Several police bomb squads want a robot they can send up to a suspect package in place of an officer, and I'd like us to build it: a tracked machine with an arm, a gripper and cameras. Expect about 25 a year. We have no money for moulds or special dies, and I want each one built for under $30,000, parts and labour. How you make it and who supplies what is up to you.

It has to get through an 850 mm doorway with everything fitted, and be no more than 1.25 m long without the arm, so it can turn in a corridor. Keep it under 140 kg, because crews push it into a van. It should do at least 2.5 km/h, climb a 20° ramp carrying its load, and get over a 120 mm kerb. The arm must hold 15 kg at full reach, pick things off the floor, get at something 1.7 m up, and reach half a metre beyond the front of the tracks. Packages and pipes are up to 170 mm across. The operator sees only what the robot shows him, so he needs to see the road, the target and what he's gripping. Two hours of ordinary work on a charge, in rain and road dirt.

No radio near a device, so it's run over a cable, and a snagged cable mustn't rip its plug out. If the cable is cut, the robot stops. It also carries the squads' disruptor: 3 kg, 28 mm barrel, kicks with 3 kN for 4 ms. It needs its own aiming view, and no single fault may fire it. I also want a stop button on the machine itself.

## Design

**What loads the machine**

Three cases govern. The first is 15 kg at the end of a straight arm. The second is the ramp with that load aboard. The third is the disruptor's kick: 3 kN × 4 ms is 12 N s, so 3 kg leaves at 4 m/s with 24 J. At 25 machines a year without tooling money, I buy every motor, wheel, bearing and actuator, and make the structure from sheet, tube and bar.

**Tracks without a mould**

A moulded track with drive lugs would need its own mould for 50 belts a year. I use 8 mm fabric conveyor belting, spliced with vulcanised fingers, with extruded rubber cleats bonded on. Three pneumatic tyres a side drive it by friction, and their air tensions it, so there is no idler. Two wheels a side would be cheaper, but would leave some 360 mm of belt unsupported over a kerb. With three at 330.2 mm pitch the gap between tyres is 30 mm. The end radius over the cleats is 165 mm, so a 120 mm kerb meets the track below its axle. Riveted steel guides keep the tyres on the belt in turns.

On the ramp, 135 kg needs 135 × 9.81 × sin 20° = 453 N. I add a tenth of the load on the ground for rolling, 124 N. At 150 mm radius that is 43 N m a side. A 24 N m worm gearmotor through 12:24 chain sprockets gives 48 N m, about 46 after losses, and more for ten minutes. It turns the wheels at 54 rpm, or 3.0 km/h. Two more chains a side drive the end axles. Nylon shoes take up their slack, so the axles can stay fixed in the hull.

Each 20 mm C45 axle turns in two flanged bearing units. I estimate the belt tension at 620 N, which pulls an end wheel with 1,240 N. With half the robot's weight on the same wheel the resultant is 1.4 kN. At 80 mm from the wall that gives 143 MPa. C45 yields above 300, but the axle turns under this load, so its fatigue has to be worked out.

**An arm that the batteries balance**

I hinge the arm at the tail, so that most of its length lies over the hull. The grip point is then 1.58 m from the shoulder and 0.66 m ahead of the tracks. There, 15 kg tips the robot about its front axle with 15 × 0.83 = 12.4 kg m. The two batteries at the tail, 21 kg at 0.60 m, answer with 12.7 before the hull counts. A turntable would have to carry the arm's whole moment and would raise the shoulder, so the tracks aim the arm instead.

The payload takes 233 N m at the shoulder and the links roughly 180 more. A rotary drive would need a self-locking reducer for 410 N m; even the track's gearmotor would want another 17:1. A bought 4.5 kN screw actuator does it on a 264 mm lever: 1,190 N m with the arm level. It is weakest upright, where the lever shrinks to 54 mm and gives 240 N m. With the forearm held out level, the load there is about 165.

The upper arm is two 25 × 50 × 2 steel tubes with an A-frame between them, which leaves the middle free for the actuators. A single tube would push them to one side. The level load bends the beams to about 40 MPa at the frame's front foot.

The elbow needs about 170 N m. Its 6 kN actuator has at least 39 mm of lever, so 230. The wrist needs 69. A 1.8 kN actuator would give it 73, too little for a heavier claw, so it has one of 2.5 kN, which gives 101. All the screws hold without power.

**A hand that keeps its grip while it rolls**

A 5 N m gearmotor rolls the hand through 21 and 63 teeth. The claw's own motor sits on the rolling spindle, fed by a slip ring, so rolling doesn't change the grip. It turns an M10 screw whose nut works two levers. A parallel guide beside each lever keeps the pads parallel up to 200 mm open. I estimate the screw's pull at 1.55 kN. Half of that on a 26 mm crank, over 87 mm, presses each jaw with 230 N when shut. Fully open it is still 210.

The jaws' plates start 65 mm beyond their pins. A 170 mm pipe taken from the side rests on the seat in the claw's throat. With plates that start at 5 mm, the pads would end some 25 mm short of its middle, and the gap between a jaw's two pads, where a pipe sits, would lie 55 mm short. The long jaws put about 1 kN into each lever and guide. I estimate that friction in the greased pins then leaves 210 N at the pads when shut and 170 fully open.

**Taking the kick**

The disruptor lies outside the right track on a bar keyed to the elbow shaft. Held rigidly, 3 kN at 275 mm from the bush would bend that 25 mm shaft to 540 MPa. So the barrel slides back 70 mm through a slit bronze ring, which disc springs pinch to slip at 350 N: 24.5 J. The upper limit of 450 N bends the shaft to 81 MPa, or twice that as a sudden load. It also puts 120 MPa into a beam and, with the arm upright, 4.4 kN into the shoulder's actuator. Doubled, these pass S235's yield and the actuator's 4.5 kN, so a lower slip force or stronger parts must be worked out before release. An aiming camera looks along the barrel.

**How it is made**

Hull, covers and trays are laser-cut 5052 sheet, bent where needed. That asks for flat blanks, bend radii of at least about the sheet's thickness, and corners that can be welded shut. Bearing seats and pin holes are bored or reamed after welding, since welding moves them. Arm tubes are sawn S235; forearm and wrist are 6061. Shafts and pins are turned, the two roll gears hobbed and their teeth hardened. Only shapes that sheet can't give are milled, such as the gear case, outrigger clamp and mast socket. Gaskets and pads are cut from sheet.

**Current, cable and firing**

Two 12 V, 35 Ah batteries give 840 Wh. Half of that allows 210 W for two hours. A contactor feeds the drives, and the stop button breaks the coils of contactor and brakes. Loss of the cable's commands must drop both.

The cable rises along a sprung mast that folds when it snags. A mesh grip on the mast's socket then takes the pull, and the plug's end stays slack. Arming takes a key on the robot, a key on the console and a coded command. The console's key feeds its relay from a floating supply, so a short or break in the cable disarms.

The arm's harness leaves a plug on the rear plate, follows the right beam and crosses the elbow in a free loop. The hand's motors unplug at the forearm.

**Building and reaching it**

The hull is welded first. Axles go in from the sides, gearmotors and chains through the open top, then the shoulder actuator, wiring and batteries. Covers and wheels follow. The belts go on over soft tyres, and then come arm, hand, camera, outrigger and mast. The three supply fuses sit behind a door that opens with the arm down. Chain shoes are set from outside, between the tyres.

**Check against the brief**

- Doorway, 850 mm: met, 745 from left track to aiming camera's hood.
- Length, 1.25 m: met, 1.13 with the cable's hanger.
- Mass, 140 kg: met, 120 by estimate.
- Speed, 2.5 km/h: met, 3.0.
- Ramp: met on paper, 44 N m a side with the disruptor aboard, against 60 for ten minutes. Tyre grip on a wet, dirty belt is to be tested.
- Kerb: to be tested. I claim no stairs, since a step above 165 mm meets the track's upright front.
- 15 kg at full reach: the joints meet it. On the widest boxes the pads need a friction of 147 / (2 × 170) = 0.43, to be tested on wet packages. That leaves nothing in hand against dropping one, so the claw must press 2.7 times as hard, which brings it to 0.16; motor, screw and links have to be sized again.
- Reach: met ahead, 0.66 m, and down to the floor. Height is only partly met: the grip point rises to 2.02 m over the hull, but at 1.7 m it comes only 0.04 m ahead of the tracks' front, too little for a shelf on a wall there. The forearm must be 0.05 m longer, which puts the grip point 0.12 m ahead of them; tipping and the loads on shoulder and elbow then need working out again.
- Grip, 170 mm: met, with 200 for boxes. A 170 mm pipe on the throat's seat has its middle 399 mm from the wrist, and the gap between the pads then runs from 393 to 413.
- Views: not shown yet. There are a main, an aiming and a claw camera, but what forearm and hand hide of the road has to be drawn out.
- Two hours, rain and road dirt: to be tested, once the work's average draw is set against the 210 W.
- No radio: met, the model has no transmitter and is run over the cable.
- Cable snag: to be tested.
- Stop button: met in the circuit. Stopping on a cut cable waits for the firmware.
- Firing: to be tested, after a fault analysis of relays and latch for any single fault that fires it. The robot's key is wired, the console's only to the cable's open end, as the console isn't in the model yet. The coded command waits for the firmware.
- Disruptor: to be tested. The slide has almost no stroke to spare, so the slip force needs a test shot. Rain can lower it until the barrel runs off the end, so the slide must be longer, by what wet shots show, and finish in a buffered stop that keeps the push on the arm within 450 N, or less if the arm needs it.
- Cost: not costed. Bought drives, plain belting and sheet without tooling serve it, but quotes and hours have to be added up against the $30,000.

My trade-offs: firmware has to keep the forearm off the hull and the camera head off the mast and elbow motor, and aiming sideways means moving the whole robot. No machine goes out until that firmware is written and proven.

Still missing from the model below:

- Claw force, the barrel's slide, slip force and stop, any stronger arm parts that the kick needs, and the console with its key: no release before these are in.
- Forearm length: a trial machine can run without it, the squads' machines can't.

design.py (build123d, millimetres) builds the pieces and their assembly, and ends with product, the parts list, where each made piece names the folder of its shop programs. Its other words: bodies: what moves as one, the first standing still; joins: how the copies of a body hold; joints: a tree, each at 0 in the pose drawn; stops: copies that meet at the end of a range; loops: pins that close a linkage; couples: gears, screws, belts and cables; rolls: how it runs on the floor; order: each copy with the way it comes from, and how far; show: about six seconds of the product at work; along: threaded on before the wire is fixed; bends: pressed aside as the other moves; yearly: how many are made in a year; spec: the ratings, loads, sizes and flows of such a product; drives: what moves each axis; tools: tool points with their payload; harnesses: wires and cables with their ends, holds and runs, cut to length. Part 1 of 6:

FILE: design.py
"""Tracked bomb disposal robot. +y is forward, +x its right side."""
import math

from build123d import *


PITCH = {3: 0.5, 4: 0.7, 5: 0.8, 6: 1, 8: 1.25, 10: 1.5}  # ISO 261 coarse threads
TAP_DRILL = {3: 2.5, 4: 3.3, 5: 4.2, 6: 5, 8: 6.8, 10: 8.5}
CLEAR = {3: 3.4, 4: 4.5, 5: 5.5, 6: 6.6, 8: 9, 10: 11}  # ISO 273 medium
CLINCH = {4: (5.4, 7.9, 2), 5: (6.4, 8.7, 2)}  # self-clinching nut: hole, body, height
WASHER_M5 = (5.3, 10, 1)  # ISO 7089: bore, outside, thickness
CIRCLIP = {20: (19, 24.2, 1.2), 25: (23.9, 30, 1.2)}  # DIN 471 by shaft: groove, outside, thickness
BUSH_TIGHT = 0.04  # s7 in a reamed seat
EDGE_BREAK = 0.3  # on the open cut edges of plates too long to be tumbled; it is not drawn
SIDES = (1, -1)  # right, left

# Wheels and tracks
CHAIN_PITCH, ROLLER_D = 12.7, 8.51  # ISO 606 08B-1
AXLE_PITCH = 26 * CHAIN_PITCH
AXLES_Y = (-AXLE_PITCH, 0, AXLE_PITCH)
TYRE_FREE_R, TYRE_R, TYRE_W, TREAD_BLOCKS = 154, 150, 88, 30  # a tyre is drawn all round at the radius to which its track squeezes it
BEAD_R, RIM_R, RIM_W = 76, 83, 72
TRACK_X, TRACK_W, BELT_T = 255, 120, 8
# A belt is 35 shorter than the way round the free tyres. It goes on with their air let out and flattens their crowns:
# 0.7 bar then tensions it to 620 N, and more air makes up for 3 mm of tread wear or 0.8 % of set
BELTING = "conveyor belting ISO 14890 EP 250/2, two polyester plies"
BELT_NIP = 5.5
BELT_R = TYRE_FREE_R - BELT_NIP
BELT_SEAM, FINGER_W, FINGER_L, FINGER_TAPER = 0.4, 24, 140, 3
CLEATS, CLEAT_FOOT, CLEAT_TOP, CLEAT_H = 84, 14, 10, 8.5
GUIDES, GUIDE_W, GUIDE_T, GUIDE_R = 28, 19, 2.5, 4
GUIDE_HALF, GUIDE_KNEE, GUIDE_H, GUIDE_FLARE = 49, 33, 56, 5
RIVET_D, RIVET_HOLE = 4, 4.3
RIVET_SINK = 7  # the rivets are closed flush toward the tyres
RIVETS_X = (-36, -13, 13, 36)  # the outer pair lies inside the guide's legs
RIVET_STRIP = (90, 12, 1.5)  # under the heads of a guide's rivets: their pull presses the rubber with 1 MPa
AXLE_Z = BELT_R + BELT_T + CLEAT_H
RUN = 2 * AXLE_PITCH  # straight length of a track

# Axles and chain drive
AXLE_D, AXLE_X, AXLE_L = 20, 42, 235
HUB_D, HUB_X = 36, (208.3, AXLE_X + AXLE_L - 0.2)  # the wheel's washer is drawn against the axle's end, clear of the keyed hub
KEY_W, KEY_DEEP = 6, 3.5  # DIN 6885 A
SPROCKET_KEY, WHEEL_KEY = (121, 70), (243, 50)  # middle x, length
SPROCKET_T = 7.2
REAR_CHAIN_X, FRONT_CHAIN_X, MOTOR_CHAIN_X = 153, 131, 109
AXLE_SPROCKET, DRIVE_SPROCKET, MOTOR_SPROCKET = (16, 42, 22), (24, 42, 24), (12, 36, 24)  # teeth, hub, length
SPROCKET_SCREW_Z = 11
MOTOR_CHAIN_LINKS, MOTOR_CHAIN_C, MOTOR_CHAIN_RISE = 44, 163.3, 4.5  # pitches, centres, degrees
MOTOR_Y = MOTOR_CHAIN_C * math.cos(math.radians(MOTOR_CHAIN_RISE))
MOTOR_Z = AXLE_Z + MOTOR_CHAIN_C * math.sin(math.radians(MOTOR_CHAIN_RISE))
MOTOR_BOLTS, ACCESS_D = [(y, z) for y in (-36, 36) for z in (-18, 40)], 18  # clear of the chains, each behind a plugged hole in the side plate
WORM_OFFSET, GEARBOX, GEARBOX_RISE, GEARBOX_T, MOTOR_D, MOTOR_END, BRAKE_END = 53, 90, 5, 77, 76, 180, 210
UNIT_BOLTS, UNIT_H, UNIT_GRUB_Z = 90, 33.3, 28.7  # UCFL204
UNIT_RECESS, UNIT_PILOT_H, UNIT_SEAT = 50, 4, 42
SEAL_D, SEAL_W, SEAL_SHOULDER = 35, 7, 28  # DIN 3760 20 x 35 x 7
# A shoe lifts an axle chain's lower strand from 8 to 50, which takes up 15 mm: more than the half link that then comes out
SHOE, SHOE_R, SHOE_TRAVEL, SHOE_SCREWS = (56, 20, 20), 80, 42, (-12, 12)
SHOE_ANGLE, SHOE_ANGLE_T, SHOE_ANGLE_L, SHOE_BOLT_H, SHOE_SINK = 50, 6, 44, 42.5, 11.3
SLOT_COVER = (24, 98, 3)
CHAIN_PLATE = (5.6, 5.2)  # from the pins outward, inward
SHOE_BOLT_Z = AXLE_Z - 13.5
SHOE_BOLTS = [(s * AXLE_PITCH / 2, SHOE_BOLT_Z) for s in SIDES]  # a key reaches them from outside, between the tyres

# Hull
HULL_X, PLATE = 175, 5
INNER_X = HULL_X - PLATE
REAR_Y, FRONT_Y, FLOOR_Z, TAIL_Z, SILL_Z = -450, 400, 102, 145, 272
TAIL_Y = REAR_Y + PLATE
BELLY = [(TAIL_Y, TAIL_Z), (-300, FLOOR_Z), (350, FLOOR_Z), (FRONT_Y, 160), (FRONT_Y, SILL_Z)]  # floor and bow
BELLY_T, BELLY_R = 4, 6
BILGE_Z = FLOOR_Z + BELLY_T
RAIL_X, RAIL_Z, RAIL_HUMP = 79, 207, 232
AXLE_CLIP_X = RAIL_X - UNIT_H - 0.65  # a circlip behind the inner bearing takes the wheel's outward pull
FRAME_T, FRAME_Y, HATCH_X, HATCH_Y = 8, -50, 150, (-10, 376)
DECK_Y, DECK_T, GASKET_T, GASKET_SET = -28, 3, 3, 2
DECK_Z = SILL_Z + GASKET_SET
DECK_SCREWS = [(s * 160, -19 + 135 * k) for s in SIDES for k in range(4)] + [(s * 55, y) for s in SIDES for y in (-19, 386)]
REST_L, REST_W, REST_H, REST_R, REST_Y = 180, 25, 22, 6, 362
TOWER_X, TOWER_Y, TOWER_Z, TOWER_T, TOWER_KNEE = 135, -404, 400, 10, 294
EYE_BOLT_Y = -441
SHOULDER = (-425, 440)
SHOULDER_LUG_X, SHOULDER_LUG_R = 99.5, 20
FOOT = (-140, 135)  # lower pin of the shoulder actuator
FOOT_L, RIB_W, RIB_H = 110, 10, 20
# What passes the actuator's slot falls between the trays and runs out; the floor ribs keep it from the front bay
DRAIN_D, DRAINS = 8, [*[(x, FOOT[0]) for x in (-50, 0, 50)], *[(x, y) for x in (-105, 0, 105) for y in (-275, 325)]]
BEARER_W, BEARER_T, BEARERS_Y = 20, 8, (-390, -155)
POST_D, POST_H = 16, 75
POSTS = [(s * 30, y) for s in SIDES for y in (5, 85)]

# Rear fittings, as (x, z)
BOX_AT, BOX_SIZE, BOX_DEEP, SKIN = (-56, 320), (178, 96), 32, 2
BOX_Y = REAR_Y - BOX_DEEP
BOX_WINDOW = (-54, 320, 138, 76)
ARM_SOCKET, CHARGE_SOCKET, TETHER_SOCKET = (71, 329), (86, 274), (-63, 334)
KEY_SWITCH, ARMING_SWITCH = (-112, 322), (-112, 293)
PILOTS = [(-80, 292), (-56, 292)]
ARM_SOCKET_D, SOCKET_D, SOCKET_NUT_H, SMALL_D, PILOT_D = 32, 25, 4, 12, 6
ARM_PLUG_REACH, TETHER_PLUG_REACH, PLUG_NECK = 24, 45, 28
BLANKING_SCREWS, BOX_DRAIN = [(-47, 235), (-13, 185)], (-12, -470)
CLIP_SCREWS, CLIP_D, CLIP_REACH = [(110, 255), (110, 328)], 16, 15
EAR_Z, EAR_REACH, EAR_TIP, EAR_T = 334, 62, 100, 4
TAIL_LAMP, TAIL_STUD = (-178, -425, 420), 388  # centre; height of its stud
MAST, MAST_D, MAST_TOP = (-138, -492), 16, 945
MAST_FOOT_Z, MAST_SOCKET_H = 369, 30
SPRING_H, SPRING_END_D, SPRING_D, SPRING_COILS, SPRING_WIRE = 145, 20, 37, (45, 135), 6
SPRING_STUD = 18  # M10
MAST_BOLTS, MAST_PAD_X = [(-106, 384), (-89, 384)], -80
HANGER_Z, HANGER_HOLE, HOOK_D, HOOK_L, HOOK_ANGLE = 934, 6, 5, 87, 31
LANYARD_D, LANYARD_DROP, LANYARD_OUT, GRIP_BORE = 4, 165, 58, 9
HOOK_END = (-HOOK_L * math.cos(math.radians(HOOK_ANGLE)), -HOOK_L * math.sin(math.radians(HOOK_ANGLE)))
GRIP_AT = (HOOK_END[0] - LANYARD_OUT, HOOK_END[1] - LANYARD_DROP - 7)
MAST_SOCKET_R, MAST_PAD_T, ANCHOR_ALONG = 15, 20, 14  # the anchor is an eye bolt in the socket's slanted face
MESH_AT, MESH_L, MESH_WIRE = (-21, -6, 70), 110, 2.5  # the tether's mesh grip, from the anchor's eye
EYE_BOLT_H, EYE_BOLT_R, EYE_BOLT_WIRE = 13, 8.5, 5

# Batteries and their cover
COVER_Y, COVER_Z, SKIRT_Z = (TOWER_Y + GASKET_SET, -30), TOWER_Z + TOWER_T, 250
COVER_PLAY = 1  # between a skirt and the side plate, for paint, bending and welding
COVER_X = HULL_X + COVER_PLAY + SKIN
COVER_SCREWS = [(-205, 260), (-125, 260)]
SLOT_Y, SLOT_W, SLOT_LAP, FLAP_HOLE_Y, FLAP_T = -118, 56, 14, -168.3, 1.5
COVER_OPENING = (TOWER_X - TOWER_T, COVER_Z - 14)  # toward the tower: half width, top
DOOR_Z, DOOR_LIP, DOOR_SCREWS = (282, 404), 21, [(s * 162, 350) for s in SIDES]
DOOR_Y, DOOR_OPENING = COVER_Y[1] + GASKET_SET + SKIN, (-148, 148, 294, 392, 10)
STOP, STOP_D, ISOLATOR, ISOLATOR_D = (146, -88), 16, (130, -138), 20
ISOLATOR_DEEP, ISOLATOR_STUD = 32, 11
HANDLE_X, HANDLE_Z, HANDLE_Y, HANDLE_BAR = 156, 440, (-386, -256), 25
HANDLE_SCREWS_Y = (-374, -268)
BRACKET_W, BRACKET_Z, BRACKET_LIP = 40, 305, 25
BATTERY, BATTERY_X, BATTERY_Y = (130, 195, 155), 101, -272.5  # BCI group U1; the bay is 188 high, for the group's tallest of 186
TERMINAL = (40, 78, 15)
TRAY_T, TRAY_X, TRAY_Y, TRAY_LIP = 3, (33, 168), (-400, -62), 20
TRAY_Z = RAIL_Z + BEARER_T
SHELF_Z = TRAY_Z + TRAY_T
STRAP_W, CUSHION, CUSHION_T, CUSHION_SET = 25, (15, 140), 6, 4
CONTROLLER, MAIN_FUSE, CONTACTOR, ARM_FUSE, BRANCH_FUSE = (-105, -108), (150, -104), (105, -104), (71, -104), (50, -104)
CONTROLLER_SIZE, FUSE_SIZE, CONTACTOR_SIZE = (94, 66, 36), (52, 18, 20), (52, 44, 46)
CONTROLLER_EARS, GEAR_EARS, GEAR_STUD, STUD_BASE = 108, 64, 15, 4
STUD_H, DIODE, DIODE_LUG_T, DIODE_NUT_H = 13, (16, 12, 9), 1, 3
CONTACTOR_STUD_H = STUD_H + DIODE_LUG_T + DIODE_NUT_H
CONTROLLER_STUDS = [(16 * k - 40, 20) for k in range(6)]
BOARD_Y, BOARD_SIZE, BOARD_T = 43, (146, 140), 1.6
BOARD_HOLES, CARD_W = [(s * 36, y) for s in SIDES for y in (-47, 64)], 88
HEADERS = {"Arm motors": (67, -61, 7), "Arm signals": (40, -61, 12), "Panel": (-19, -61, 11), "Shoulder": (-58, -61, 4)}  # Micro-Fit 3.0: pin 1, columns
MOUNT_H, STANDOFF_D, STANDOFF_H = 15, 4.2, 10
CARD_Z = BILGE_Z + POST_H + MOUNT_H

# Upper arm, as (along, up) from the shoulder
ARM_ANGLE, ARM_L = 8.5, 700
BEAM_X, BEAM, BEAM_SPAN, TUBE_WALL = 87.5, (25, 50), (24, 570), 2
END_T, PIVOT_D, BUSH_D, ELBOW_D, ELBOW_BUSH_D, BUSH_FLANGE = 20, 20, 23, 25, 28, 1.5
CROSS_L = 2 * BEAM_X - BEAM[0]
REAR_CROSS, REAR_CROSS_AT = (40, 20), (47, 14)  # the shoulder actuator's rod passes its underside with the arm upright
MID_CROSS, MID_WALL, MID_CROSS_AT = (40, 40), 3, (345, 2)
STRUT, REAR_STRUT_ANGLE, FRONT_STRUT_ANGLE, RIDGE = 25, 41, 66, 133
RIDGE_SPAN = (153, 309)
LUG_T, LUG_X, LUG_R = 6, 12.5, 15
APEX_PIN = (258, 116)
ELBOW_BASE = (380, 0)
STUD_AT = (385, -12)
PIN_D, PIN_PLAY, EYE_W, EYE_R = 12, 0.06, 24, 14
SHOULDER_PIN_X, ELBOW_SHAFT_X = (-115, 115), (-105, 199)

# Actuators: pin to pin drawn in, stroke, tube, rod
SHOULDER_ACTUATOR, ELBOW_ACTUATOR, WRIST_ACTUATOR = (422, 270, 45, 30), (270, 100, 40, 24), (210, 100, 32, 20)

# Forearm, as (along, up) from the elbow
FORE_ANGLE, FORE_L = -10, 460
FORE_TUBE, FORE_WALL, FORE_SPAN = 40, 3, (21, FORE_L - 50)
ROOT_R, ROOT_L, FORK_FROM = 26, 120, FORE_L - 105
ELBOW_HUB_D, ELBOW_HUB_X = 40, (END_T / 2 - BEAM_X + 0.3, 34)  # hub and circlip lie on either side of the left nose
HUB_BOLT_X, HUB_BOLT_HOLE = -58, 10  # H7 for a fitted bolt: the elbow's peak of 300 N m shears it with 153 MPa and presses the hub with 123
SPACER_D, SPACER_BORE = 30, ELBOW_D + 0.2
LEVER_R, LEVER_ANGLE = 64, -38
LEVER_PIN = (LEVER_R * math.cos(math.radians(LEVER_ANGLE)), LEVER_R * math.sin(math.radians(LEVER_ANGLE)))
WRIST_BASE = (202, -52)
COUPLER_U, COUPLER = 260, (22, 20, 16)

# Hand, as lengths along it from the wrist
HAND_ANGLE, WRIST_LEVER, WRIST_BUSH_D = -17, 60, 14
BACK_A, TUBE_A, CASE_A, NOSE_A = 22, 28, 143, 204
MOTOR_PLATE_T, WRIST_GASKET_T, WRIST_GASKET_SET = 10, 0.5, 0.4
PLATE_A = CASE_A - WRIST_GASKET_SET - MOTOR_PLATE_T
WRIST_TUBE, WRIST_TUBE_X = (100, 50), -18
MODULE, PINION_TEETH, WHEEL_TEETH, GEAR_A, GEAR_W, PINION_HUB, BACKLASH = 1, 21, 63, 153, 12, 9, 0.08
TOOTH_SKIN = 0.6  # the teeth of both gears are induction-hardened this deep, for 860 MPa on the flanks at the rated torque
ROLL_X = -MODULE * (PINION_TEETH + WHEEL_TEETH) / 2
CASE_H, CASE_LEFT = 38, -73
CASE = [(CASE_H, -CASE_H, 10), (CASE_H, CASE_H, 10), (-24, CASE_H, 20), (CASE_LEFT, 27, 8), (CASE_LEFT, -27, 8), (-24, -CASE_H, 20)]
CASE_SCREWS = [(x, s * y) for x, y in ((29, 29), (-40, 28.5)) for s in SIDES]
TIE_SCREWS = [(x, s * 18) for x in (-61.5, 25.5) for s in SIDES]
ROLL_MOTOR, CLAW_MOTOR = (42, 86, 35), (36, 80, 28)  # diameter, length, screw circle
# The claw's motor rolls with the hand and is fed through a slip ring, so that rolling leaves the grip as it is
CLAW_MOTOR_A, MOTOR_FLANGE_D, MOTOR_FLANGE_T, MOTOR_FLANGE_CIRCLE = CASE_A + 1, 54, 5, 45
# The ring rides on the motor's tail; its case floats, and a rod in its forked tab keeps it from turning
SLIP_A, SLIP_D, SLIP_L, SLIP_DRUM, SLIP_ROTOR, TAIL_SPIGOT = TUBE_A + 2, 33, 20, (22, 17), (19, 24), (12, 24)
TORQUE_ROD, TORQUE_ROD_L, TORQUE_ROD_IN = (24, 0), 100, 8
WHEEL_RECESS = 1.5  # centres the motor's flange
WRIST_GLAND, GLAND_THREAD, GLAND_H, HAND_CABLE_D, TIE_SEAL_T = (-48, 0), (12, 1.5), 22, 3.8, 1
SPINDLE_D, SPINDLE_A, RACE_D, RACE_SPLIT, RACE_W, RACES_A = 25, 149.5, 47, 32, 12, (166, 184)  # bearings 6005
RACE_SEAT, JOURNAL_D, ABUTMENT_D = RACE_D - 0.02, SPINDLE_D + 0.01, 30  # N7, k5
WHEEL_BORE = JOURNAL_D + 0.02
JOURNAL_A, SEAL_LEAD = RACES_A[1] + RACE_W, 0.8  # ahead of it the shaft seal, DIN 3760 30 x 47 x 7, runs on the abutment
PINION_RACE, PINION_RACE_SPLIT = (15, 28, 7), 19.2  # bearing 6902
PINION_SEAT, PINION_JOURNAL = PINION_RACE[1] - 0.02, PINION_RACE[0] - 0.02  # N7, g6
DOWEL_D, DOWEL_L, DOWELS = 4, 12, [(-27, s * 30) for s in SIDES]
DOWEL_SLOT = 5  # the gear case takes one dowel in a hole, and the other in a slot that points at it
PINION_KEY, PINION_KEYWAY_R = (3, 16), 5.4  # DIN 6885 A
FLANGE_A, PALM_A, PALM_T, FLANGE_D, FLANGE_CIRCLE = NOSE_A + 1, 213, 8, 66, 54
GEAR_KEY, GEAR_KEY_DEEP, GEAR_KEYWAY_R, GEAR_KEY_A = (5, 10), 3, SPINDLE_D / 2 + 2.3, GEAR_A + WHEEL_RECESS + GEAR_W / 2  # DIN 6885 A
SPINDLE_CLIP_A = GEAR_A + WHEEL_RECESS - 0.65
MOTOR_SHAFT_D, MOTOR_PILOT, MOTOR_SINK, TANG = 8, 18, 6.8, (4, 10)
SCREW_D, SCREW_A, COLLAR_A, THREAD_A = 10, (155, 295), (205.9, 208.9), 242
SCREW_COLLAR_D, THRUST_D, THRUST_W = 22, 24, 4  # AXK 1024 between two AS 1024
# When the nut meets its stops, the screw backs into disc springs, and the torque rises over a whole turn: the claw opens with 0.9 N m,
# the rotor's momentum makes 1.25 of it, and there are 1.7 to close it again
BUFFER, BUFFER_H, BUFFER_WASHER_T = (20, 10.2, 0.8, 4), 5.2, 1.5  # DIN 2093 B 20: outside, bore, thickness, count; 5.4 high when free
SCREW_BUSH_D, SCREW_BUSH_L, BUSH_SEAT_A = 12, 12, COLLAR_A[0] - BUFFER_WASHER_T - BUFFER_H
SCREW_SEAL_A, SCREW_GROOVE, SCREW_SEAL_CORD = BUSH_SEAT_A - 6, (7.5, 2), 1.5
PALM, CHEEK_T, JAW_T = (166, 54), 5, 15
JAW_STOCK = 16  # levers and guides are faced from this plate to their width, and have 0.5 of play between the cheeks
CHEEK_Z = JAW_T / 2 + 0.25
# Each jaw rides on a lever and a guide of one length, which keep its pads parallel from shut to 200 open
JAW_PIVOT, JAW_L, JAW_CRANK, GUIDE_STEP, CLAW_TURNS = (44, 242), 90, (-28, -11), (25, -8), 23.5
JAW_PLATE, JAW_FROM, JAW_BOSS = (40, 60, 6), 65, 9  # a 170 pipe on the throat's seat has its middle between the pads
PAD_L, PAD_T = 20, 5  # a pipe seats in the gap between a jaw's two pads
JAW_X = PAD_T + JAW_PLATE[2] + JAW_BOSS
JAW_TIP = (JAW_X - JAW_PIVOT[0], math.sqrt(JAW_L ** 2 - (JAW_X - JAW_PIVOT[0]) ** 2))
GRIP_A = JAW_PIVOT[1] + JAW_TIP[1] + JAW_FROM + JAW_PLATE[1] / 2
LINK_L, LINK_W, LINK_T, LINK_X, LINK_PIN_D, JAW_PIN_D = 24, 13, 3, 21, 6, 8
CRANK_PIN = (JAW_PIVOT[0] + JAW_CRANK[0], JAW_PIVOT[1] + JAW_CRANK[1])
LINK_LEAN = math.degrees(math.asin((LINK_X - CRANK_PIN[0]) / LINK_L))
NUT, NUT_A = (55, 14), CRANK_PIN[1] + LINK_L * math.cos(math.radians(LINK_LEAN))
NUT_TRAVEL = CLAW_TURNS * PITCH[SCREW_D]
JAW_STOP_D, JAW_STOP_L, JAW_STOP_X = 6, 24, 8.5
JAW_STOP_A = NUT_A + NUT_TRAVEL + (NUT[1] + JAW_STOP_D) / 2
SEAT = (26, 12, 4)  # width, depth, notch
CLAW_CAMERA, CLAW_CAMERA_A, CLAW_CAMERA_H, CLAW_CAMERA_DIP, CLAW_CAMERA_FOOT = (22, 34, 22), 178, 19, 17, 4
CLAW_CAMERA_SCREWS = [(s * 16, 0) for s in SIDES]
# The camera stands outside the circle that the palm sweeps, and looks in from the upper left, between the two usual grips
CLAW_CAMERA_AT, CLAW_CAMERA_YAW = (-106, 54), -24
SHELF_T, SHELF_W, SHELF_END, SHELF_SCREWS = 3, 38, -131, (-11, 11)

# Camera head
PAN_U, PLATFORM, PLATFORM_W = -78, (-124, 40), 76
PAN_SCREWS = [(s * 15, y) for s in SIDES for y in (-35, 13)]
HEAD_SHAFT_D, HEAD_HUB_D, HEAD_HUB_L, HEAD_HUB_CIRCLE = 12, 30, 14, 21
PLATFORM_TIES, YOKE_TIE, TIE_HOLE = [(31, 28), (28, -112)], (12, -25), 6  # holes for cable ties
PLATFORM_TOP = ROOT_R + LUG_T
YOKE_Z = PLATFORM_TOP + 1 + HEAD_HUB_L
TILT_Z, CAMERA_ANGLE = 88, -29
YOKE_X, HEAD_T, TILT_CIRCLE = -33, 4, 52
CRADLE_X, CAMERA_Z = YOKE_X - 1 - HEAD_HUB_L - HEAD_T, 41
HOOD_W, HOOD_Y, HOOD_H, HOOD_TOP, HOOD_CUT = 150, (-110, 160), 90, 152, 42
CAMERA_W, CAMERA_Y = 136, (-104, 72)
CAMERA_SCREWS, CAMERA_THREAD = [(-10, -28), (-10, 28)], (6.35, 1.27)  # 1/4-20 UNC
HOOD_SCREWS = [(s * 45, y) for s in SIDES for y in (-80, 45)]
CAMERA_CASE_SCREWS = [(x, -92) for x in (-6, 28)]
FLOOD = (38, 122)

# Outrigger, as (x, up) from the elbow's axis
# A disruptor of 3 kg recoils with 3 kN for 4 ms, 24 J. Its barrel slides back 70 in a friction brake that passes 350 N to the arm, 450 at most:
# 120 MPa in a beam, 4.4 kN in the shoulder's actuator with the arm upright, 82 N m at the elbow
CLAMP_X, CLAMP_W, CLAMP_HALF, CLAMP_H, CLAMP_R, CLAMP_BOSS = 146, 30, 25, 30, 3, (46, 52)
ELBOW_KEY, ELBOW_KEY_X, ELBOW_KEY_DEEP, ELBOW_KEYWAY_R = (8, 40, 7), 174, 4, ELBOW_D / 2 + 3.3  # DIN 6885 A
ACCESSORY_SCREWS = [(s * 19, s * 24) for s in SIDES]
BAR_T = 20
# With the arm right down, the bar's lower edge arches over the right track
BAR = [(CLAMP_X, -33, 3), (190, -33, 20), (250, -62, 20), (293, -64, 10), (338, -126, 20), (411, -126, 6), (411, -78, 6), (322, -68, 8), (322, -27, 4), (266, -27, 20), (196, 0, 20),
       (CLAMP_X + CLAMP_W, CLAMP_H, 6), (CLAMP_X, CLAMP_H, 3)]
BAR_SCREWS = [(157, s * 21) for s in SIDES]
SIGHT, SIGHT_D, SIGHT_L, SIGHT_BORE, SIGHT_SEAT, SIGHT_CIRCLE, SIGHT_SCREWS = (357, -46), 38, 10, 14, 20, 28, [(303, -36), (303, -55)]
COLLAR, COLLAR_D, COLLAR_BORE, COLLAR_L, COLLAR_SEAT, COLLAR_TURN = (372, -100), 46, 28, 52, 35, -20
COLLAR_SCREWS, COLLAR_THUMB = [(s * 32, 44) for s in SIDES], (0, 13)  # degrees, distance from the bar
COLLAR_BUSH_D, COLLAR_BUSH_L, COLLAR_SCREW_L = 32, 45, 8
# The brake, from the collar's axis; a shoulder screw squeezes its disc springs to one height, 270 N, so that it can't be overtightened
BRAKE_D, BRAKE_T, BRAKE_SLIT, BRAKE_LUG, BRAKE_SCREWS = 38, 15, 1.5, 9, [(-37, -10), (-16, -19)]
PINCH_X, PINCH_D, PINCH_L, PINCH_SPRING = -26, 6, 16, (12.5, 6.2, 0.5, 9)  # DIN 2093 B 12.5; 7.65 high when free
BAR_PLATE, BAR_PLATE_AT = (18, 28, 1), (243, -39)
TOOL_TERMINALS, TERMINAL_BOX = (288, -46), (36, 24, 20)
TOOL_RAIL_AT, TOOL_RAIL, TOOL_RAIL_L = (401, -104), (12, 25), 645
RAIL_SCREWS = [(TOOL_RAIL_AT[0], TOOL_RAIL_AT[1] + s * 6.5) for s in SIDES]
RAIL_FROM, RAIL_BOLT_AT = CLAMP_HALF + BAR_T, 30
STEADY_AT, STEADY_SCREWS, STEADY_T, STEADY_H = 290, (-14, 14), 3, 28  # along the rail
STEADY_RING_D, STEADY_RING_T = 38, 8
AIM_AT, AIM_SCREWS, RISER_W, RISER_H = 485, (-20, 20), 25, 20  # the riser lifts the camera's desiccant cap clear of a tool's barrel
AIM_BACK_SCREWS, AIM_PLATE = [(s * 20, z) for s in SIDES for z in (14, 44)], (22, 70, 5)
TIP_D, TIP_L = 22, 18
AIM_CAMERA, AIM_HOOD = (50, 96, 54), (58, -52, 118, 54, 36)
MIC_Y, SEAM_W = -12, 0.8


# Sketches and tools that several pieces use

def outline(corners):
    """A closed outline through corners (x, y) or (x, y, radius)."""
    with BuildSketch(mode=Mode.PRIVATE) as sketch:
        with BuildLine():
            Polyline([c[:2] for c in corners], close=True)
        make_face()
        for x, y, radius in [c for c in corners if len(c) > 2 and c[2]]:
            fillet(sketch.vertices().sort_by_distance((x, y, 0))[0], radius)
    return sketch.sketch


def wrapped(circles):
    """The outline drawn taut round circles (x, y, radius), anticlockwise; radius 0 is a corner."""
    normals = []
    for (x0, y0, r0), (x1, y1, r1) in zip(circles, circles[1:] + circles[:1]):
        normals.append(math.atan2(y1 - y0, x1 - x0) - math.acos((r0 - r1) / math.hypot(x1 - x0, y1 - y0)))

    def on(circle, angle):
        return circle[0] + circle[2] * math.cos(angle), circle[1] + circle[2] * math.sin(angle)

    with BuildSketch(mode=Mode.PRIVATE) as sketch:
        with BuildLine():
            for k, circle in enumerate(circles):
                start, end = normals[k - 1], normals[k]
                if circle[2]:
                    ThreePointArc(on(circle, start), on(circle, start + (end - start) % math.tau / 2), on(circle, end))
                Line(on(circle, end), on(circles[(k + 1) % len(circles)], end))
        make_face()
    return sketch.sketch


def shifted(line, by):
    """The polyline that runs beside line, on its left."""
    ways = [(Vector(b) - Vector(a)).normalized() for a, b in zip(line, line[1:])]
    lefts = [Vector(-w.Y, w.X) for w in ways]
    points = [Vector(p) + (a + b) * (by / (1 + a.dot(b))) for p, a, b in zip(line, lefts[:1] + lefts, lefts + lefts[-1:])]
    return [(p.X, p.Y) for p in points]


def bent(line, thick, radius):
    """The section of a bent sheet: one face follows line, and the metal lies on its left."""
    turns = [0] + [(Vector(b) - Vector(a)).cross(Vector(c) - Vector(b)).Z for a, b, c in zip(line, line[1:], line[2:])] + [0]
    near = [(*p, turn and radius + thick * (turn > 0)) for p, turn in zip(line, turns)]
    far = [(*p, turn and radius + thick * (turn < 0)) for p, turn in zip(shifted(line, thick), turns)]
    return outline(near + far[::-1])


def span(x0, x1, y0, y1, radius=0):
    """A rectangle given by its edges."""
    return outline([(x0, y0, radius), (x1, y0, radius), (x1, y1, radius), (x0, y1, radius)])


def steps(start, *lands, bore=0):
    """Half the section of a round body: lands (diameter, end) follow each other from start."""
    points = [(bore / 2, start)]
    for d, end in lands:
        points += [(d / 2, points[-1][1]), (d / 2, end)]
    return outline(points + [(bore / 2, points[-1][1])])


def sleeve(bore, d, start, end, edge=0.5):
    """Half the section of a sleeve with four chamfered edges."""
    a, b = bore / 2, d / 2
    return outline([(a + edge, start), (b - edge, start), (b, start + edge), (b, end - edge), (b - edge, end), (a + edge, end), (a, end - edge), (a, start + edge)])


def holes(d, points):
    with BuildSketch(mode=Mode.PRIVATE) as sketch:
        with Locations(*points):
            Circle(d / 2)
    return sketch.sketch


def circle_of(d, count, start=0, centre=(0, 0)):
    """Points on a pitch circle."""
    angles = [math.radians(start + k * 360 / count) for k in range(count)]
    return [(centre[0] + d / 2 * math.cos(a), centre[1] + d / 2 * math.sin(a)) for a in angles]


def tapped(d, depth):
    """A blind tapped hole under z = 0: the drill goes three pitches past the thread."""
    r, floor = TAP_DRILL[d] / 2, -depth - 3 * PITCH[d]
    with BuildPart(mode=Mode.PRIVATE) as hole:
        with BuildSketch(Plane.XZ):
            add(outline([(0, 0), (0, floor - 0.6 * r), (r, floor), (r, -depth), (d / 2, -depth), (d / 2, 0)]))
        revolve(axis=Axis.Z)
    return hole.part


def circlip_groove(shaft, middle):
    """Half the section of the groove for a shaft's circlip."""
    groove, _, thick = CIRCLIP[shaft]
    return span(groove / 2, shaft, middle - thick / 2 - 0.05, middle + thick / 2 + 0.05)


def spur(teeth):
    """Involute teeth of 20 degrees, one of them on +x."""
    pitch, pressure = MODULE * teeth / 2, math.radians(20)
    base, root, tip = pitch * math.cos(pressure), pitch - 1.25 * MODULE, pitch + MODULE

    def half(r):
        a = math.acos(min(base / r, 1))
        return (math.pi * MODULE / 2 - BACKLASH) / (2 * pitch) + math.tan(pressure) - pressure - math.tan(a) + a

    def flank(r, side):
        return r * math.cos(half(r)), side * r * math.sin(half(r))

    low = max(base, root - 0.1)
    with BuildSketch(mode=Mode.PRIVATE) as tooth:
        with BuildLine():
            for side in SIDES:
                ThreePointArc([flank(r, side) for r in (low, (low + tip) / 2, tip)])
            Line(flank(tip, -1), flank(tip, 1))
            Polyline(flank(low, 1), flank(root - 1, 1), flank(root - 1, -1), flank(low, -1))
        make_face()
    with BuildSketch(mode=Mode.PRIVATE) as sketch:
        Circle(root)
        with PolarLocations(0, teeth):
            add(tooth.sketch)
    return sketch.sketch


def facing(at, way, x_way=None):
    """A place at a point, with its z along way."""
    return Plane(origin=at, z_dir=way, x_dir=x_way or ((0, 0, 1) if abs(Vector(way).X) > 0.5 else (1, 0, 0))).location


def turned_to(point, degrees):
    v = Vector(point).rotate(Axis.Z, degrees)
    return v.X, v.Y


def sprocket_r(teeth):
    return CHAIN_PITCH / 2 / math.sin(math.pi / teeth)


def chain_pins(n1, n2, centres, links, rise=0):
    """The pins of a closed chain; one of them lies straight above the first sprocket when the line of centres rises by rise."""
    r1, r2 = sprocket_r(n1), sprocket_r(n2)
    lean = math.degrees(math.asin((r1 - r2) / centres))
    wrap = n2 * (0.5 - lean / 180)
    run = (links - wrap - n1 * (0.5 + lean / 180)) / 2
    pins = []
    for k in range(links):
        s = (k + (rise - lean) * n1 / 360) % links
        if s < run:
            x, y = turned_to((s * CHAIN_PITCH, r1), -lean)
        elif s < run + wrap:
            x, y = turned_to((0, r2), -lean - (s - run) * 360 / n2)
            x += centres
        elif s < 2 * run + wrap:
            x, y = turned_to(((2 * run + wrap - s) * CHAIN_PITCH, -r1), lean)
        else:
            x, y = turned_to((0, -r1), lean - (s - 2 * run - wrap) * 360 / n1)
        pins.append((x, y))
    return pins


STAND = (Align.CENTER, Align.CENTER, Align.MIN)
HANG = (Align.CENTER, Align.CENTER, Align.MAX)
X, Y, Z = Vector(1, 0, 0), Vector(0, 1, 0), Vector(0, 0, 1)


# Hull

def axle_holes():
    """The holes of three flange units in a wall."""
    return holes(UNIT_SEAT, [(y, AXLE_Z) for y in AXLES_Y]) + holes(CLEAR[10], [(y + s * UNIT_BOLTS / 2, AXLE_Z) for y in AXLES_Y for s in SIDES])


def make_side_plate():
    with BuildPart() as plate:
        with BuildSketch():
            add(outline([BELLY[0], *[(*p, BELLY_R + BELLY_T) for p in BELLY[1:-1]], BELLY[-1], (TAIL_Y, SILL_Z)]))
            add(axle_holes(), mode=Mode.SUBTRACT)
            add(holes(5, COVER_SCREWS), mode=Mode.SUBTRACT)
            add(holes(ACCESS_D, [(MOTOR_Y + y, MOTOR_Z + z) for y, z in MOTOR_BOLTS]), mode=Mode.SUBTRACT)
            with Locations(*[(y, z + SHOE_TRAVEL / 2) for y, z in SHOE_BOLTS]):
                SlotCenterToCenter(SHOE_TRAVEL, CLEAR[8], rotation=90, mode=Mode.SUBTRACT)
        extrude(amount=PLATE)
    return plate.part


def make_belly_pan():
    with BuildPart() as pan:
        with BuildSketch(Plane.YZ):
            add(bent(BELLY, BELLY_T, BELLY_R))
        extrude(amount=INNER_X, both=True)
        with Locations(*[(x, y, BILGE_Z) for x, y in DRAINS]):
            Hole(DRAIN_D / 2, BELLY_T)
    return pan.part


def make_rear_plate():
    edge = [(HULL_X, TAIL_Z - 2, 2), (HULL_X, SILL_Z), (TOWER_X, TOWER_KNEE, 5), (TOWER_X, TOWER_Z)]
    with BuildPart() as plate:
        with BuildSketch():
            add(outline(edge + [(-x, *rest) for x, *rest in edge[::-1]]))
            with Locations(BOX_WINDOW[:2]):
                RectangleRounded(*BOX_WINDOW[2:], 6, mode=Mode.SUBTRACT)
            add(holes(ARM_SOCKET_D + 0.4, [ARM_SOCKET]), mode=Mode.SUBTRACT)
            add(holes(SOCKET_D + 0.4, [CHARGE_SOCKET]), mode=Mode.SUBTRACT)
            add(holes(CLEAR[8], MAST_BOLTS), mode=Mode.SUBTRACT)
            add(holes(5, CLIP_SCREWS + BLANKING_SCREWS), mode=Mode.SUBTRACT)
        extrude(amount=PLATE)
    return plate.part


def make_inner_rail():
    floor = shifted(BELLY, BELLY_T)
    hump = [(MOTOR_Y + 75, RAIL_Z, 10), (MOTOR_Y + 50, RAIL_HUMP, 10), (MOTOR_Y - 50, RAIL_HUMP, 10), (MOTOR_Y - 75, RAIL_Z, 10)]
    with BuildPart() as rail:
        with BuildSketch():
            add(outline([(TAIL_Y, floor[0][1] + 4), floor[0], *[(*p, BELLY_R) for p in floor[1:-1]], (floor[-1][0], RAIL_Z), *hump, (TAIL_Y, RAIL_Z)]))
            add(axle_holes(), mode=Mode.SUBTRACT)
            add(span(MOTOR_Y - 16, MOTOR_Y + 16, MOTOR_Z - 16, RAIL_HUMP + 20, 12), mode=Mode.SUBTRACT)  # the gearmotor drops in from above
            with Locations(*[(MOTOR_Y + y, MOTOR_Z + z) for y, z in MOTOR_BOLTS]):
                SlotCenterToCenter(6, CLEAR[8], mode=Mode.SUBTRACT)  # chain adjustment
        extrude(amount=PLATE)
    return rail.part


def make_deck_frame():
    with BuildPart() as frame:
        with BuildSketch():
            add(span(-INNER_X, INNER_X, FRAME_Y, FRONT_Y - BELLY_T))
            add(span(-HATCH_X, HATCH_X, *HATCH_Y, 10), mode=Mode.SUBTRACT)
            add(holes(6, DECK_SCREWS), mode=Mode.SUBTRACT)
        extrude(amount=FRAME_T)
    return frame.part


def make_deck_gasket():
    with BuildPart() as gasket:
        with BuildSketch():
            add(span(-INNER_X, INNER_X, COVER_Y[1] - 8, FRONT_Y - BELLY_T, 4))  # the battery cover's front wall stands on it too
            add(span(-HATCH_X, HATCH_X, *HATCH_Y, 10), mode=Mode.SUBTRACT)
            add(holes(10, DECK_SCREWS), mode=Mode.SUBTRACT)
        extrude(amount=GASKET_T)
    return gasket.part


def make_deck_cover():
    with BuildPart() as cover:
        with BuildSketch():
            add(span(-HULL_X, HULL_X, DECK_Y, FRONT_Y, 4))
            add(holes(CLEAR[6], DECK_SCREWS), mode=Mode.SUBTRACT)
        extrude(amount=DECK_T)
    return cover.part


def make_arm_rest():
    with BuildPart() as rest:
        with BuildSketch():
            RectangleRounded(REST_W, REST_H, REST_R)
        extrude(amount=REST_L / 2, both=True)
    return rest.part


def make_rear_sill():
    with BuildPart() as sill:
        with BuildSketch():
            Rectangle(INNER_X - TOWER_X, TOWER_Y - TAIL_Y)
        extrude(amount=PLATE)
    return sill.part


def tower_cheek(lamp_hole):
    # it runs on down to the floor, which takes the arm's pull together with the sill
    (y0, z0), (y1, z1) = shifted(BELLY, BELLY_T)[:2]
    with BuildPart() as cheek:
        with BuildSketch():
            add(outline([(TAIL_Y, z0 + 4), (y0, z0), (TOWER_Y, z0 + (z1 - z0) * (TOWER_Y - y0) / (y1 - y0)), (TOWER_Y, TOWER_Z), (TAIL_Y, TOWER_Z)]))
            if lamp_hole:
                add(holes(10.5, [(TAIL_LAMP[1], TAIL_STUD)]), mode=Mode.SUBTRACT)
        extrude(amount=TOWER_T)
    return cheek.part


def make_right_tower_cheek():
    return tower_cheek(lamp_hole=False)


def make_left_tower_cheek():
    return tower_cheek(lamp_hole=True)


def make_tower_top():
    with BuildPart() as top:
        with BuildSketch():
            add(span(-TOWER_X, TOWER_X, REAR_Y, TOWER_Y))
            add(holes(6, [(0, EYE_BOLT_Y)]), mode=Mode.SUBTRACT)
        extrude(amount=TOWER_T)
    return top.part


def make_shoulder_lug():
    foot = TOWER_Z + TOWER_T - SHOULDER[1]
    with BuildPart() as lug:
        with BuildSketch():
            add(wrapped([(-SHOULDER_LUG_R, foot, 0), (SHOULDER_LUG_R, foot, 0), (0, 0, SHOULDER_LUG_R)]))
            Circle(PIVOT_D / 2, mode=Mode.SUBTRACT)
        extrude(amount=TOWER_T)
        with Locations(facing((0, 0, TOWER_T / 2), Y)):  # a set screw keeps the pin from turning
            Cylinder(5 / 2, SHOULDER_LUG_R, align=STAND, mode=Mode.SUBTRACT)
    return lug.part


def pin_lug(*foot):
    """A lug with an actuator pin's hole at the origin; foot: its other corners, anticlockwise."""
    with BuildPart() as lug:
        with BuildSketch():
            add(wrapped([(x, y, 0) for x, y in foot] + [(0, 0, LUG_R)]))
            Circle(PIN_D / 2, mode=Mode.SUBTRACT)
        extrude(amount=LUG_T)
    return lug.part


def make_foot_lug():
    floor = BILGE_Z - FOOT[1]
    return pin_lug((-FOOT_L / 2, floor + 12), (-FOOT_L / 2, floor), (FOOT_L / 2, floor), (FOOT_L / 2, floor + 12))


def make_floor_rib():
    with BuildPart() as rib:
        with BuildSketch():
            Rectangle(RIB_W, RIB_H)
        extrude(amount=RAIL_X, both=True)
    return rib.part


def make_tray_bearer():
    with BuildPart() as bearer:
        with BuildSketch():
            Rectangle(BEARER_W, BEARER_T)
        extrude(amount=INNER_X - BATTERY_X, both=True)
        with Locations(Plane.XZ):
            Hole(6 / 2)
    return bearer.part


def post(height, thread, depth):
    with BuildPart() as piece:
        Cylinder(POST_D / 2, height, align=STAND)
        chamfer(piece.edges().group_by(Axis.Z)[-1], 0.5)
        with Locations((0, 0, height)):
            add(tapped(thread, depth), mode=Mode.SUBTRACT)
    return piece.part


def make_tray_post():
    return post(POST_H, 4, 12)


def make_handle_post():
    return post(HANDLE_Z - COVER_Z, 6, 12)


def folded_box(width, length, side_h, end_h):
    """A box folded down from its top at z = 0."""
    # its corners are welded shut, reliefs and all; the beads are not drawn
    x, y, bend = width / 2, length / 2, 2 * SKIN
    with BuildPart(mode=Mode.PRIVATE) as box:
        with BuildSketch(Plane.XZ):
            add(bent([(x, -side_h), (x, 0), (-x, 0), (-x, -side_h)], SKIN, SKIN))
        extrude(amount=y - bend - 1, both=True)
        with BuildSketch(Plane.YZ):
            add(bent([(y, -end_h), (y, 0), (-y, 0), (-y, -end_h)], SKIN, SKIN))
        extrude(amount=x - bend - 1, both=True)
        with Locations(*[(s * (x - SKIN / 2), 0, -bend - 1) for s in SIDES]):
            Box(SKIN, length - 2 * SKIN - 0.6, side_h - bend - 1, align=HANG)
        with Locations(*[(0, s * (y - SKIN / 2), -bend - 1) for s in SIDES]):
            Box(width - 2 * SKIN - 0.6, SKIN, end_h - bend - 1, align=HANG)
    return box.part


def make_junction_box():
    with BuildPart() as box:
        with Locations(BOX_AT):
            add(folded_box(*BOX_SIZE, BOX_DEEP, BOX_DEEP))
        with BuildSketch():
            add(holes(SOCKET_D + 0.4, [TETHER_SOCKET]))
            add(holes(SMALL_D + 0.3, [KEY_SWITCH, ARMING_SWITCH]))
            add(holes(PILOT_D + 0.2, PILOTS))
        extrude(amount=-SKIN, mode=Mode.SUBTRACT)
        with Locations(facing((BOX_DRAIN[0], BOX_AT[1] - BOX_SIZE[1] / 2, BOX_Y - BOX_DRAIN[1]), -Y)):
            Hole(CLINCH[4][0] / 2, SKIN)
    return box.part


def make_aerial_bracket():
    with BuildPart() as bracket:
        with BuildSketch(Plane.YZ):
            add(bent([(26, 0), (0, 0), (0, -60)], EAR_T, EAR_T))
        extrude(amount=-EAR_REACH)
        with BuildSketch(Plane.XZ):
            add(outline([(-EAR_REACH, -20), (-EAR_REACH, -60), (-6, -60)]))
        extrude(amount=-EAR_T, mode=Mode.SUBTRACT)
        with BuildSketch():
            add(outline([(-EAR_REACH, 9), (-EAR_REACH, 26), (-EAR_TIP, 26, 5), (-EAR_TIP, 9, 5)]))
            add(holes(CLEAR[6], [(12 - EAR_TIP, 17.5)]), mode=Mode.SUBTRACT)
        extrude(amount=-EAR_T)
    return bracket.part


def make_battery_cover():
    """The fuses are reached through its front wall, however the arm stands. With the arm upright, it tips forward off the batteries."""
    with BuildPart() as cover:
        with Locations((0, sum(COVER_Y) / 2, COVER_Z)):
            add(folded_box(2 * COVER_X, COVER_Y[1] - COVER_Y[0], COVER_Z - SKIRT_Z, COVER_Z - DECK_Z))
        with BuildSketch(Plane.XY.offset(COVER_Z)):
            add(span(-SLOT_W / 2, SLOT_W / 2, REAR_Y, SLOT_Y, 20))
            add(holes(STOP_D + 0.3, [STOP]))
            add(holes(ISOLATOR_D + 0.4, [ISOLATOR]))
        extrude(amount=-20, mode=Mode.SUBTRACT)
        with BuildSketch(Plane.XZ.offset(-COVER_Y[0])):
            add(span(-COVER_OPENING[0], COVER_OPENING[0], SKIRT_Z, COVER_OPENING[1], 8))
        extrude(amount=-SKIN, mode=Mode.SUBTRACT)
        with BuildSketch(Plane.XZ.offset(-COVER_Y[1])):
            add(span(*DOOR_OPENING))
            add(holes(CLINCH[5][0], DOOR_SCREWS))
        extrude(amount=SKIN, mode=Mode.SUBTRACT)
        with BuildSketch(Plane.YZ):
            add(holes(6, COVER_SCREWS))
        extrude(amount=COVER_X, both=True, mode=Mode.SUBTRACT)
    return cover.part


def make_tower_gasket():  # between the cover's rear wall and the tower and sill
    (x, z), top, foot = COVER_OPENING, COVER_Z - 2 * SKIN, SILL_Z - PLATE
    with BuildPart() as gasket:
        with BuildSketch():
            add(outline([(x, foot), (INNER_X, foot), (INNER_X, DECK_Z + 10), (TOWER_X, DECK_Z + 10, 3), (TOWER_X, top), (SLOT_W / 2, top), (SLOT_W / 2, z), (x, z, 8)]))
        extrude(amount=GASKET_T)
    return gasket.part


def make_cover_liner():  # insulates the cover from a battery's posts
    with BuildPart() as liner:
        with BuildSketch():
            RectangleRounded(*BATTERY[:2], 5)
        extrude(amount=FLAP_T)
    return liner.part


def make_fuse_door():
    x = COVER_X + SKIN + 0.5
    with BuildPart() as door:
        with BuildSketch(Plane.XZ.offset(-DOOR_Z[1])):
            add(bent([(-x, DOOR_LIP), (-x, 0), (x, 0), (x, DOOR_LIP)], SKIN, SKIN))
        extrude(amount=DOOR_Z[1] - DOOR_Z[0])
        with Locations(*DOOR_SCREWS):
            Hole(CLEAR[5] / 2)
    return door.part


def make_door_gasket():
    with BuildPart() as gasket:
        with BuildSketch():
            add(span(1 - HULL_X, HULL_X - 1, *DOOR_Z, 4))
            add(span(*DOOR_OPENING), mode=Mode.SUBTRACT)
            add(holes(10, DOOR_SCREWS), mode=Mode.SUBTRACT)
        extrude(amount=GASKET_T)
    return gasket.part

def make_slot_flap():  # lies over the slot and laps onto the tower; its lips part for the actuator
    with BuildPart() as seal:
        with BuildSketch():
            add(span(-SLOT_W / 2 - SLOT_LAP, SLOT_W / 2 + SLOT_LAP, TOWER_Y - 6, SLOT_Y + SLOT_LAP, 8))
            add(span(-0.25, 0.25, REAR_Y, SLOT_Y - 6), mode=Mode.SUBTRACT)
            add(holes(SHOULDER_ACTUATOR[2], [(0, FLAP_HOLE_Y)]), mode=Mode.SUBTRACT)
        extrude(amount=FLAP_T)
    return seal.part


def make_handle_bracket():
    back = COVER_Y[0] - TRAY_T
    with BuildPart() as bracket:
        with BuildSketch(Plane.YZ):
            add(bent([(HANDLE_SCREWS_Y[0] + 12, HANDLE_Z), (back, HANDLE_Z), (back, BRACKET_Z), (back - BRACKET_LIP, BRACKET_Z)], TRAY_T, TRAY_T + 1))
        extrude(amount=BRACKET_W / 2, both=True)
        with Locations((0, HANDLE_SCREWS_Y[0], HANDLE_Z)):
            Hole(CLEAR[6] / 2, TRAY_T)
    return bracket.part


def make_handle():
    with BuildPart() as handle:
        with BuildSketch(Plane.XY.offset(HANDLE_Y[0])):
            Rectangle(HANDLE_BAR, HANDLE_BAR)
        extrude(amount=HANDLE_Y[1] - HANDLE_Y[0])
        with Locations(*[facing((0, 0, y), Y) for y in HANDLE_SCREWS_Y]):
            Hole(CLEAR[6] / 2)
    return handle.part


def battery_tray(side, gear_screws):
    lip = [(side * TRAY_X[0], TRAY_LIP), (side * TRAY_X[0], 0), (side * TRAY_X[1], 0)]
    with BuildPart() as tray:
        with BuildSketch(Plane.XZ.offset(-TRAY_Y[1])):
            add(bent(lip[::side], TRAY_T, TRAY_T))
        extrude(amount=TRAY_Y[1] - TRAY_Y[0])
        with BuildSketch():
            add(holes(CLEAR[6], [(side * BATTERY_X, y) for y in BEARERS_Y]))
            add(holes(CLINCH[4][0], gear_screws))
        extrude(amount=TRAY_T, mode=Mode.SUBTRACT)
    return tray.part


POWER_SCREWS = [(x, y + s * GEAR_EARS / 2) for x, y in (MAIN_FUSE, CONTACTOR, ARM_FUSE, BRANCH_FUSE) for s in SIDES]
CONTROLLER_SCREWS = [(CONTROLLER[0] + s * CONTROLLER_EARS / 2, CONTROLLER[1]) for s in SIDES]


def make_right_battery_tray():
    return battery_tray(1, POWER_SCREWS)


def make_left_battery_tray():
    return battery_tray(-1, CONTROLLER_SCREWS)


def make_battery_strap():
    leg, toe, top = BATTERY[1] / 2 + CUSHION_SET, BATTERY_Y - TRAY_Y[0], BATTERY[2] + CUSHION_SET
    with BuildPart() as strap:
        with BuildSketch(Plane.YZ):
            add(bent([(-toe, 0), (-leg, 0), (-leg, top), (leg, top), (leg, 0), (toe, 0)], SKIN, SKIN))
        extrude(amount=STRAP_W / 2, both=True)
        with Locations(*[(0, y - BATTERY_Y, SKIN) for y in BEARERS_Y]):
            Hole(CLEAR[6] / 2, SKIN)
    return strap.part


def make_battery_pad():
    with BuildPart() as pad:
        with BuildSketch():
            Rectangle(*CUSHION)
        extrude(amount=CUSHION_T)
    return pad.part


def make_electronics_tray():
    with BuildPart() as tray:
        with BuildSketch():
            RectangleRounded(CARD_W, BOARD_SIZE[1] + 6, 5)  # it sways between the middle axles' bearings
            add(holes(CLEAR[4], [(x, y - BOARD_Y) for x, y in POSTS]), mode=Mode.SUBTRACT)
            add(holes(STANDOFF_D, BOARD_HOLES), mode=Mode.SUBTRACT)
        extrude(amount=SKIN)
    return tray.part


def make_control_board():
    with BuildPart() as board:
        with BuildSketch():
            Rectangle(*BOARD_SIZE)
            add(holes(3.2, BOARD_HOLES), mode=Mode.SUBTRACT)
            for x, y, columns in HEADERS.values():  # the headers' pegs
                add(holes(3, [(x - 2.15, y - 4.32), (x - 3 * columns + 5.15, y - 4.32)]), mode=Mode.SUBTRACT)
        extrude(amount=BOARD_T)
    return board.part


# Tether mast

MAST_PAD = Vector(MAST_PAD_X - MAST[0], REAR_Y - MAST[1] - MAST_PAD_T)
ANCHOR_TURN = Rot(0, 0, math.degrees(math.atan2(MAST_PAD.Y, MAST_PAD.X) + math.asin(MAST_SOCKET_R / MAST_PAD.length)))
ANCHOR = ANCHOR_TURN * Pos(ANCHOR_ALONG, -MAST_SOCKET_R, MAST_SOCKET_H / 2)


def make_mast_socket():
    wall = REAR_Y - MAST[1]
    with BuildPart() as socket:
        with BuildSketch():
            add(wrapped([(0, 0, MAST_SOCKET_R), (MAST_PAD.X, MAST_PAD.Y, 0), (MAST_PAD.X, wall, 0), (-TOWER_X - MAST[0], wall, 0)]))
        extrude(amount=MAST_SOCKET_H)
        Hole(10 / 2)
        with Locations(*[facing((x - MAST[0], wall, z - MAST_FOOT_Z), Y) for x, z in MAST_BOLTS]):
            add(tapped(8, 12), mode=Mode.SUBTRACT)
        with Locations(ANCHOR * facing((0, 0, 0), -Y)):
            add(tapped(6, 11), mode=Mode.SUBTRACT)
    return socket.part


def make_mast_backing():
    with BuildPart() as backing:
        with BuildSketch():
            add(span(TOWER_T - TOWER_X, MAST_PAD_X + 6, MAST_FOOT_Z - 6, TOWER_Z))
            add(holes(CLEAR[8], MAST_BOLTS), mode=Mode.SUBTRACT)
        extrude(amount=TOWER_T)
    return backing.part


def make_mast():
    foot = MAST_FOOT_Z + MAST_SOCKET_H + SPRING_H
    with BuildPart() as mast:
        Cylinder(MAST_D / 2, MAST_TOP - foot, align=STAND)
        chamfer(mast.edges().group_by(Axis.Z)[-1], 2)
        with Locations(facing((0, 0, 0), -Z)):
            add(tapped(10, SPRING_STUD + 3), mode=Mode.SUBTRACT)
        with Locations(facing((0, 0, HANGER_Z - foot), X)):
            Hole(HANGER_HOLE / 2)
    return mast.part


def make_mast_spring():  # a snagged tether lays the mast over at 60 N and then pulls on its socket; the coils are drawn as rings
    low, high = SPRING_COILS
    count = round((high - low) / SPRING_WIRE)
    shares = [(k + 0.5) / count for k in range(count)]
    coils = [((SPRING_END_D + (SPRING_D - SPRING_WIRE - SPRING_END_D) * math.sin(math.pi * t)) / 2, low + t * (high - low)) for t in shares]
    with BuildPart() as spring:
        with BuildSketch(Plane.XZ):
            add(steps(-SPRING_STUD, (10, 0), (SPRING_END_D, SPRING_H), (10, SPRING_H + SPRING_STUD)))
            add(outline([(0, low), *coils, (0, high)]))
            add(holes(SPRING_WIRE - 0.2, coils))
        revolve(axis=Axis.Z)
    return spring.part


def make_tether_hanger():  # hook and rope swing into line with the pull; they are drawn stiff as they hang
    y, z = HOOK_END
    with BuildPart() as hanger:
        with BuildLine(Plane.XY.rotated((HOOK_ANGLE, 0, 0))) as hook:
            FilletPolyline([(16, 0), (8, -HOOK_L), (-8, -HOOK_L), (-16, 0)], radius=6, close=True)
        with BuildSketch(Plane.YZ):
            Circle(HOOK_D / 2)
        sweep(path=hook.line)
        with BuildLine(Plane.YZ) as rope:
            FilletPolyline([(y, z), (y, z - LANYARD_DROP), (y - LANYARD_OUT - 6, z - LANYARD_DROP)], radius=15)
        with BuildSketch(Plane((0, y, z))):
            Circle(LANYARD_D / 2)
        sweep(path=rope.line)
        with Locations(facing((0, *GRIP_AT), Y)):
            Cylinder(GRIP_BORE / 2 + 2, 20)
            Cylinder(GRIP_BORE / 2, 20, mode=Mode.SUBTRACT)
    return hanger.part
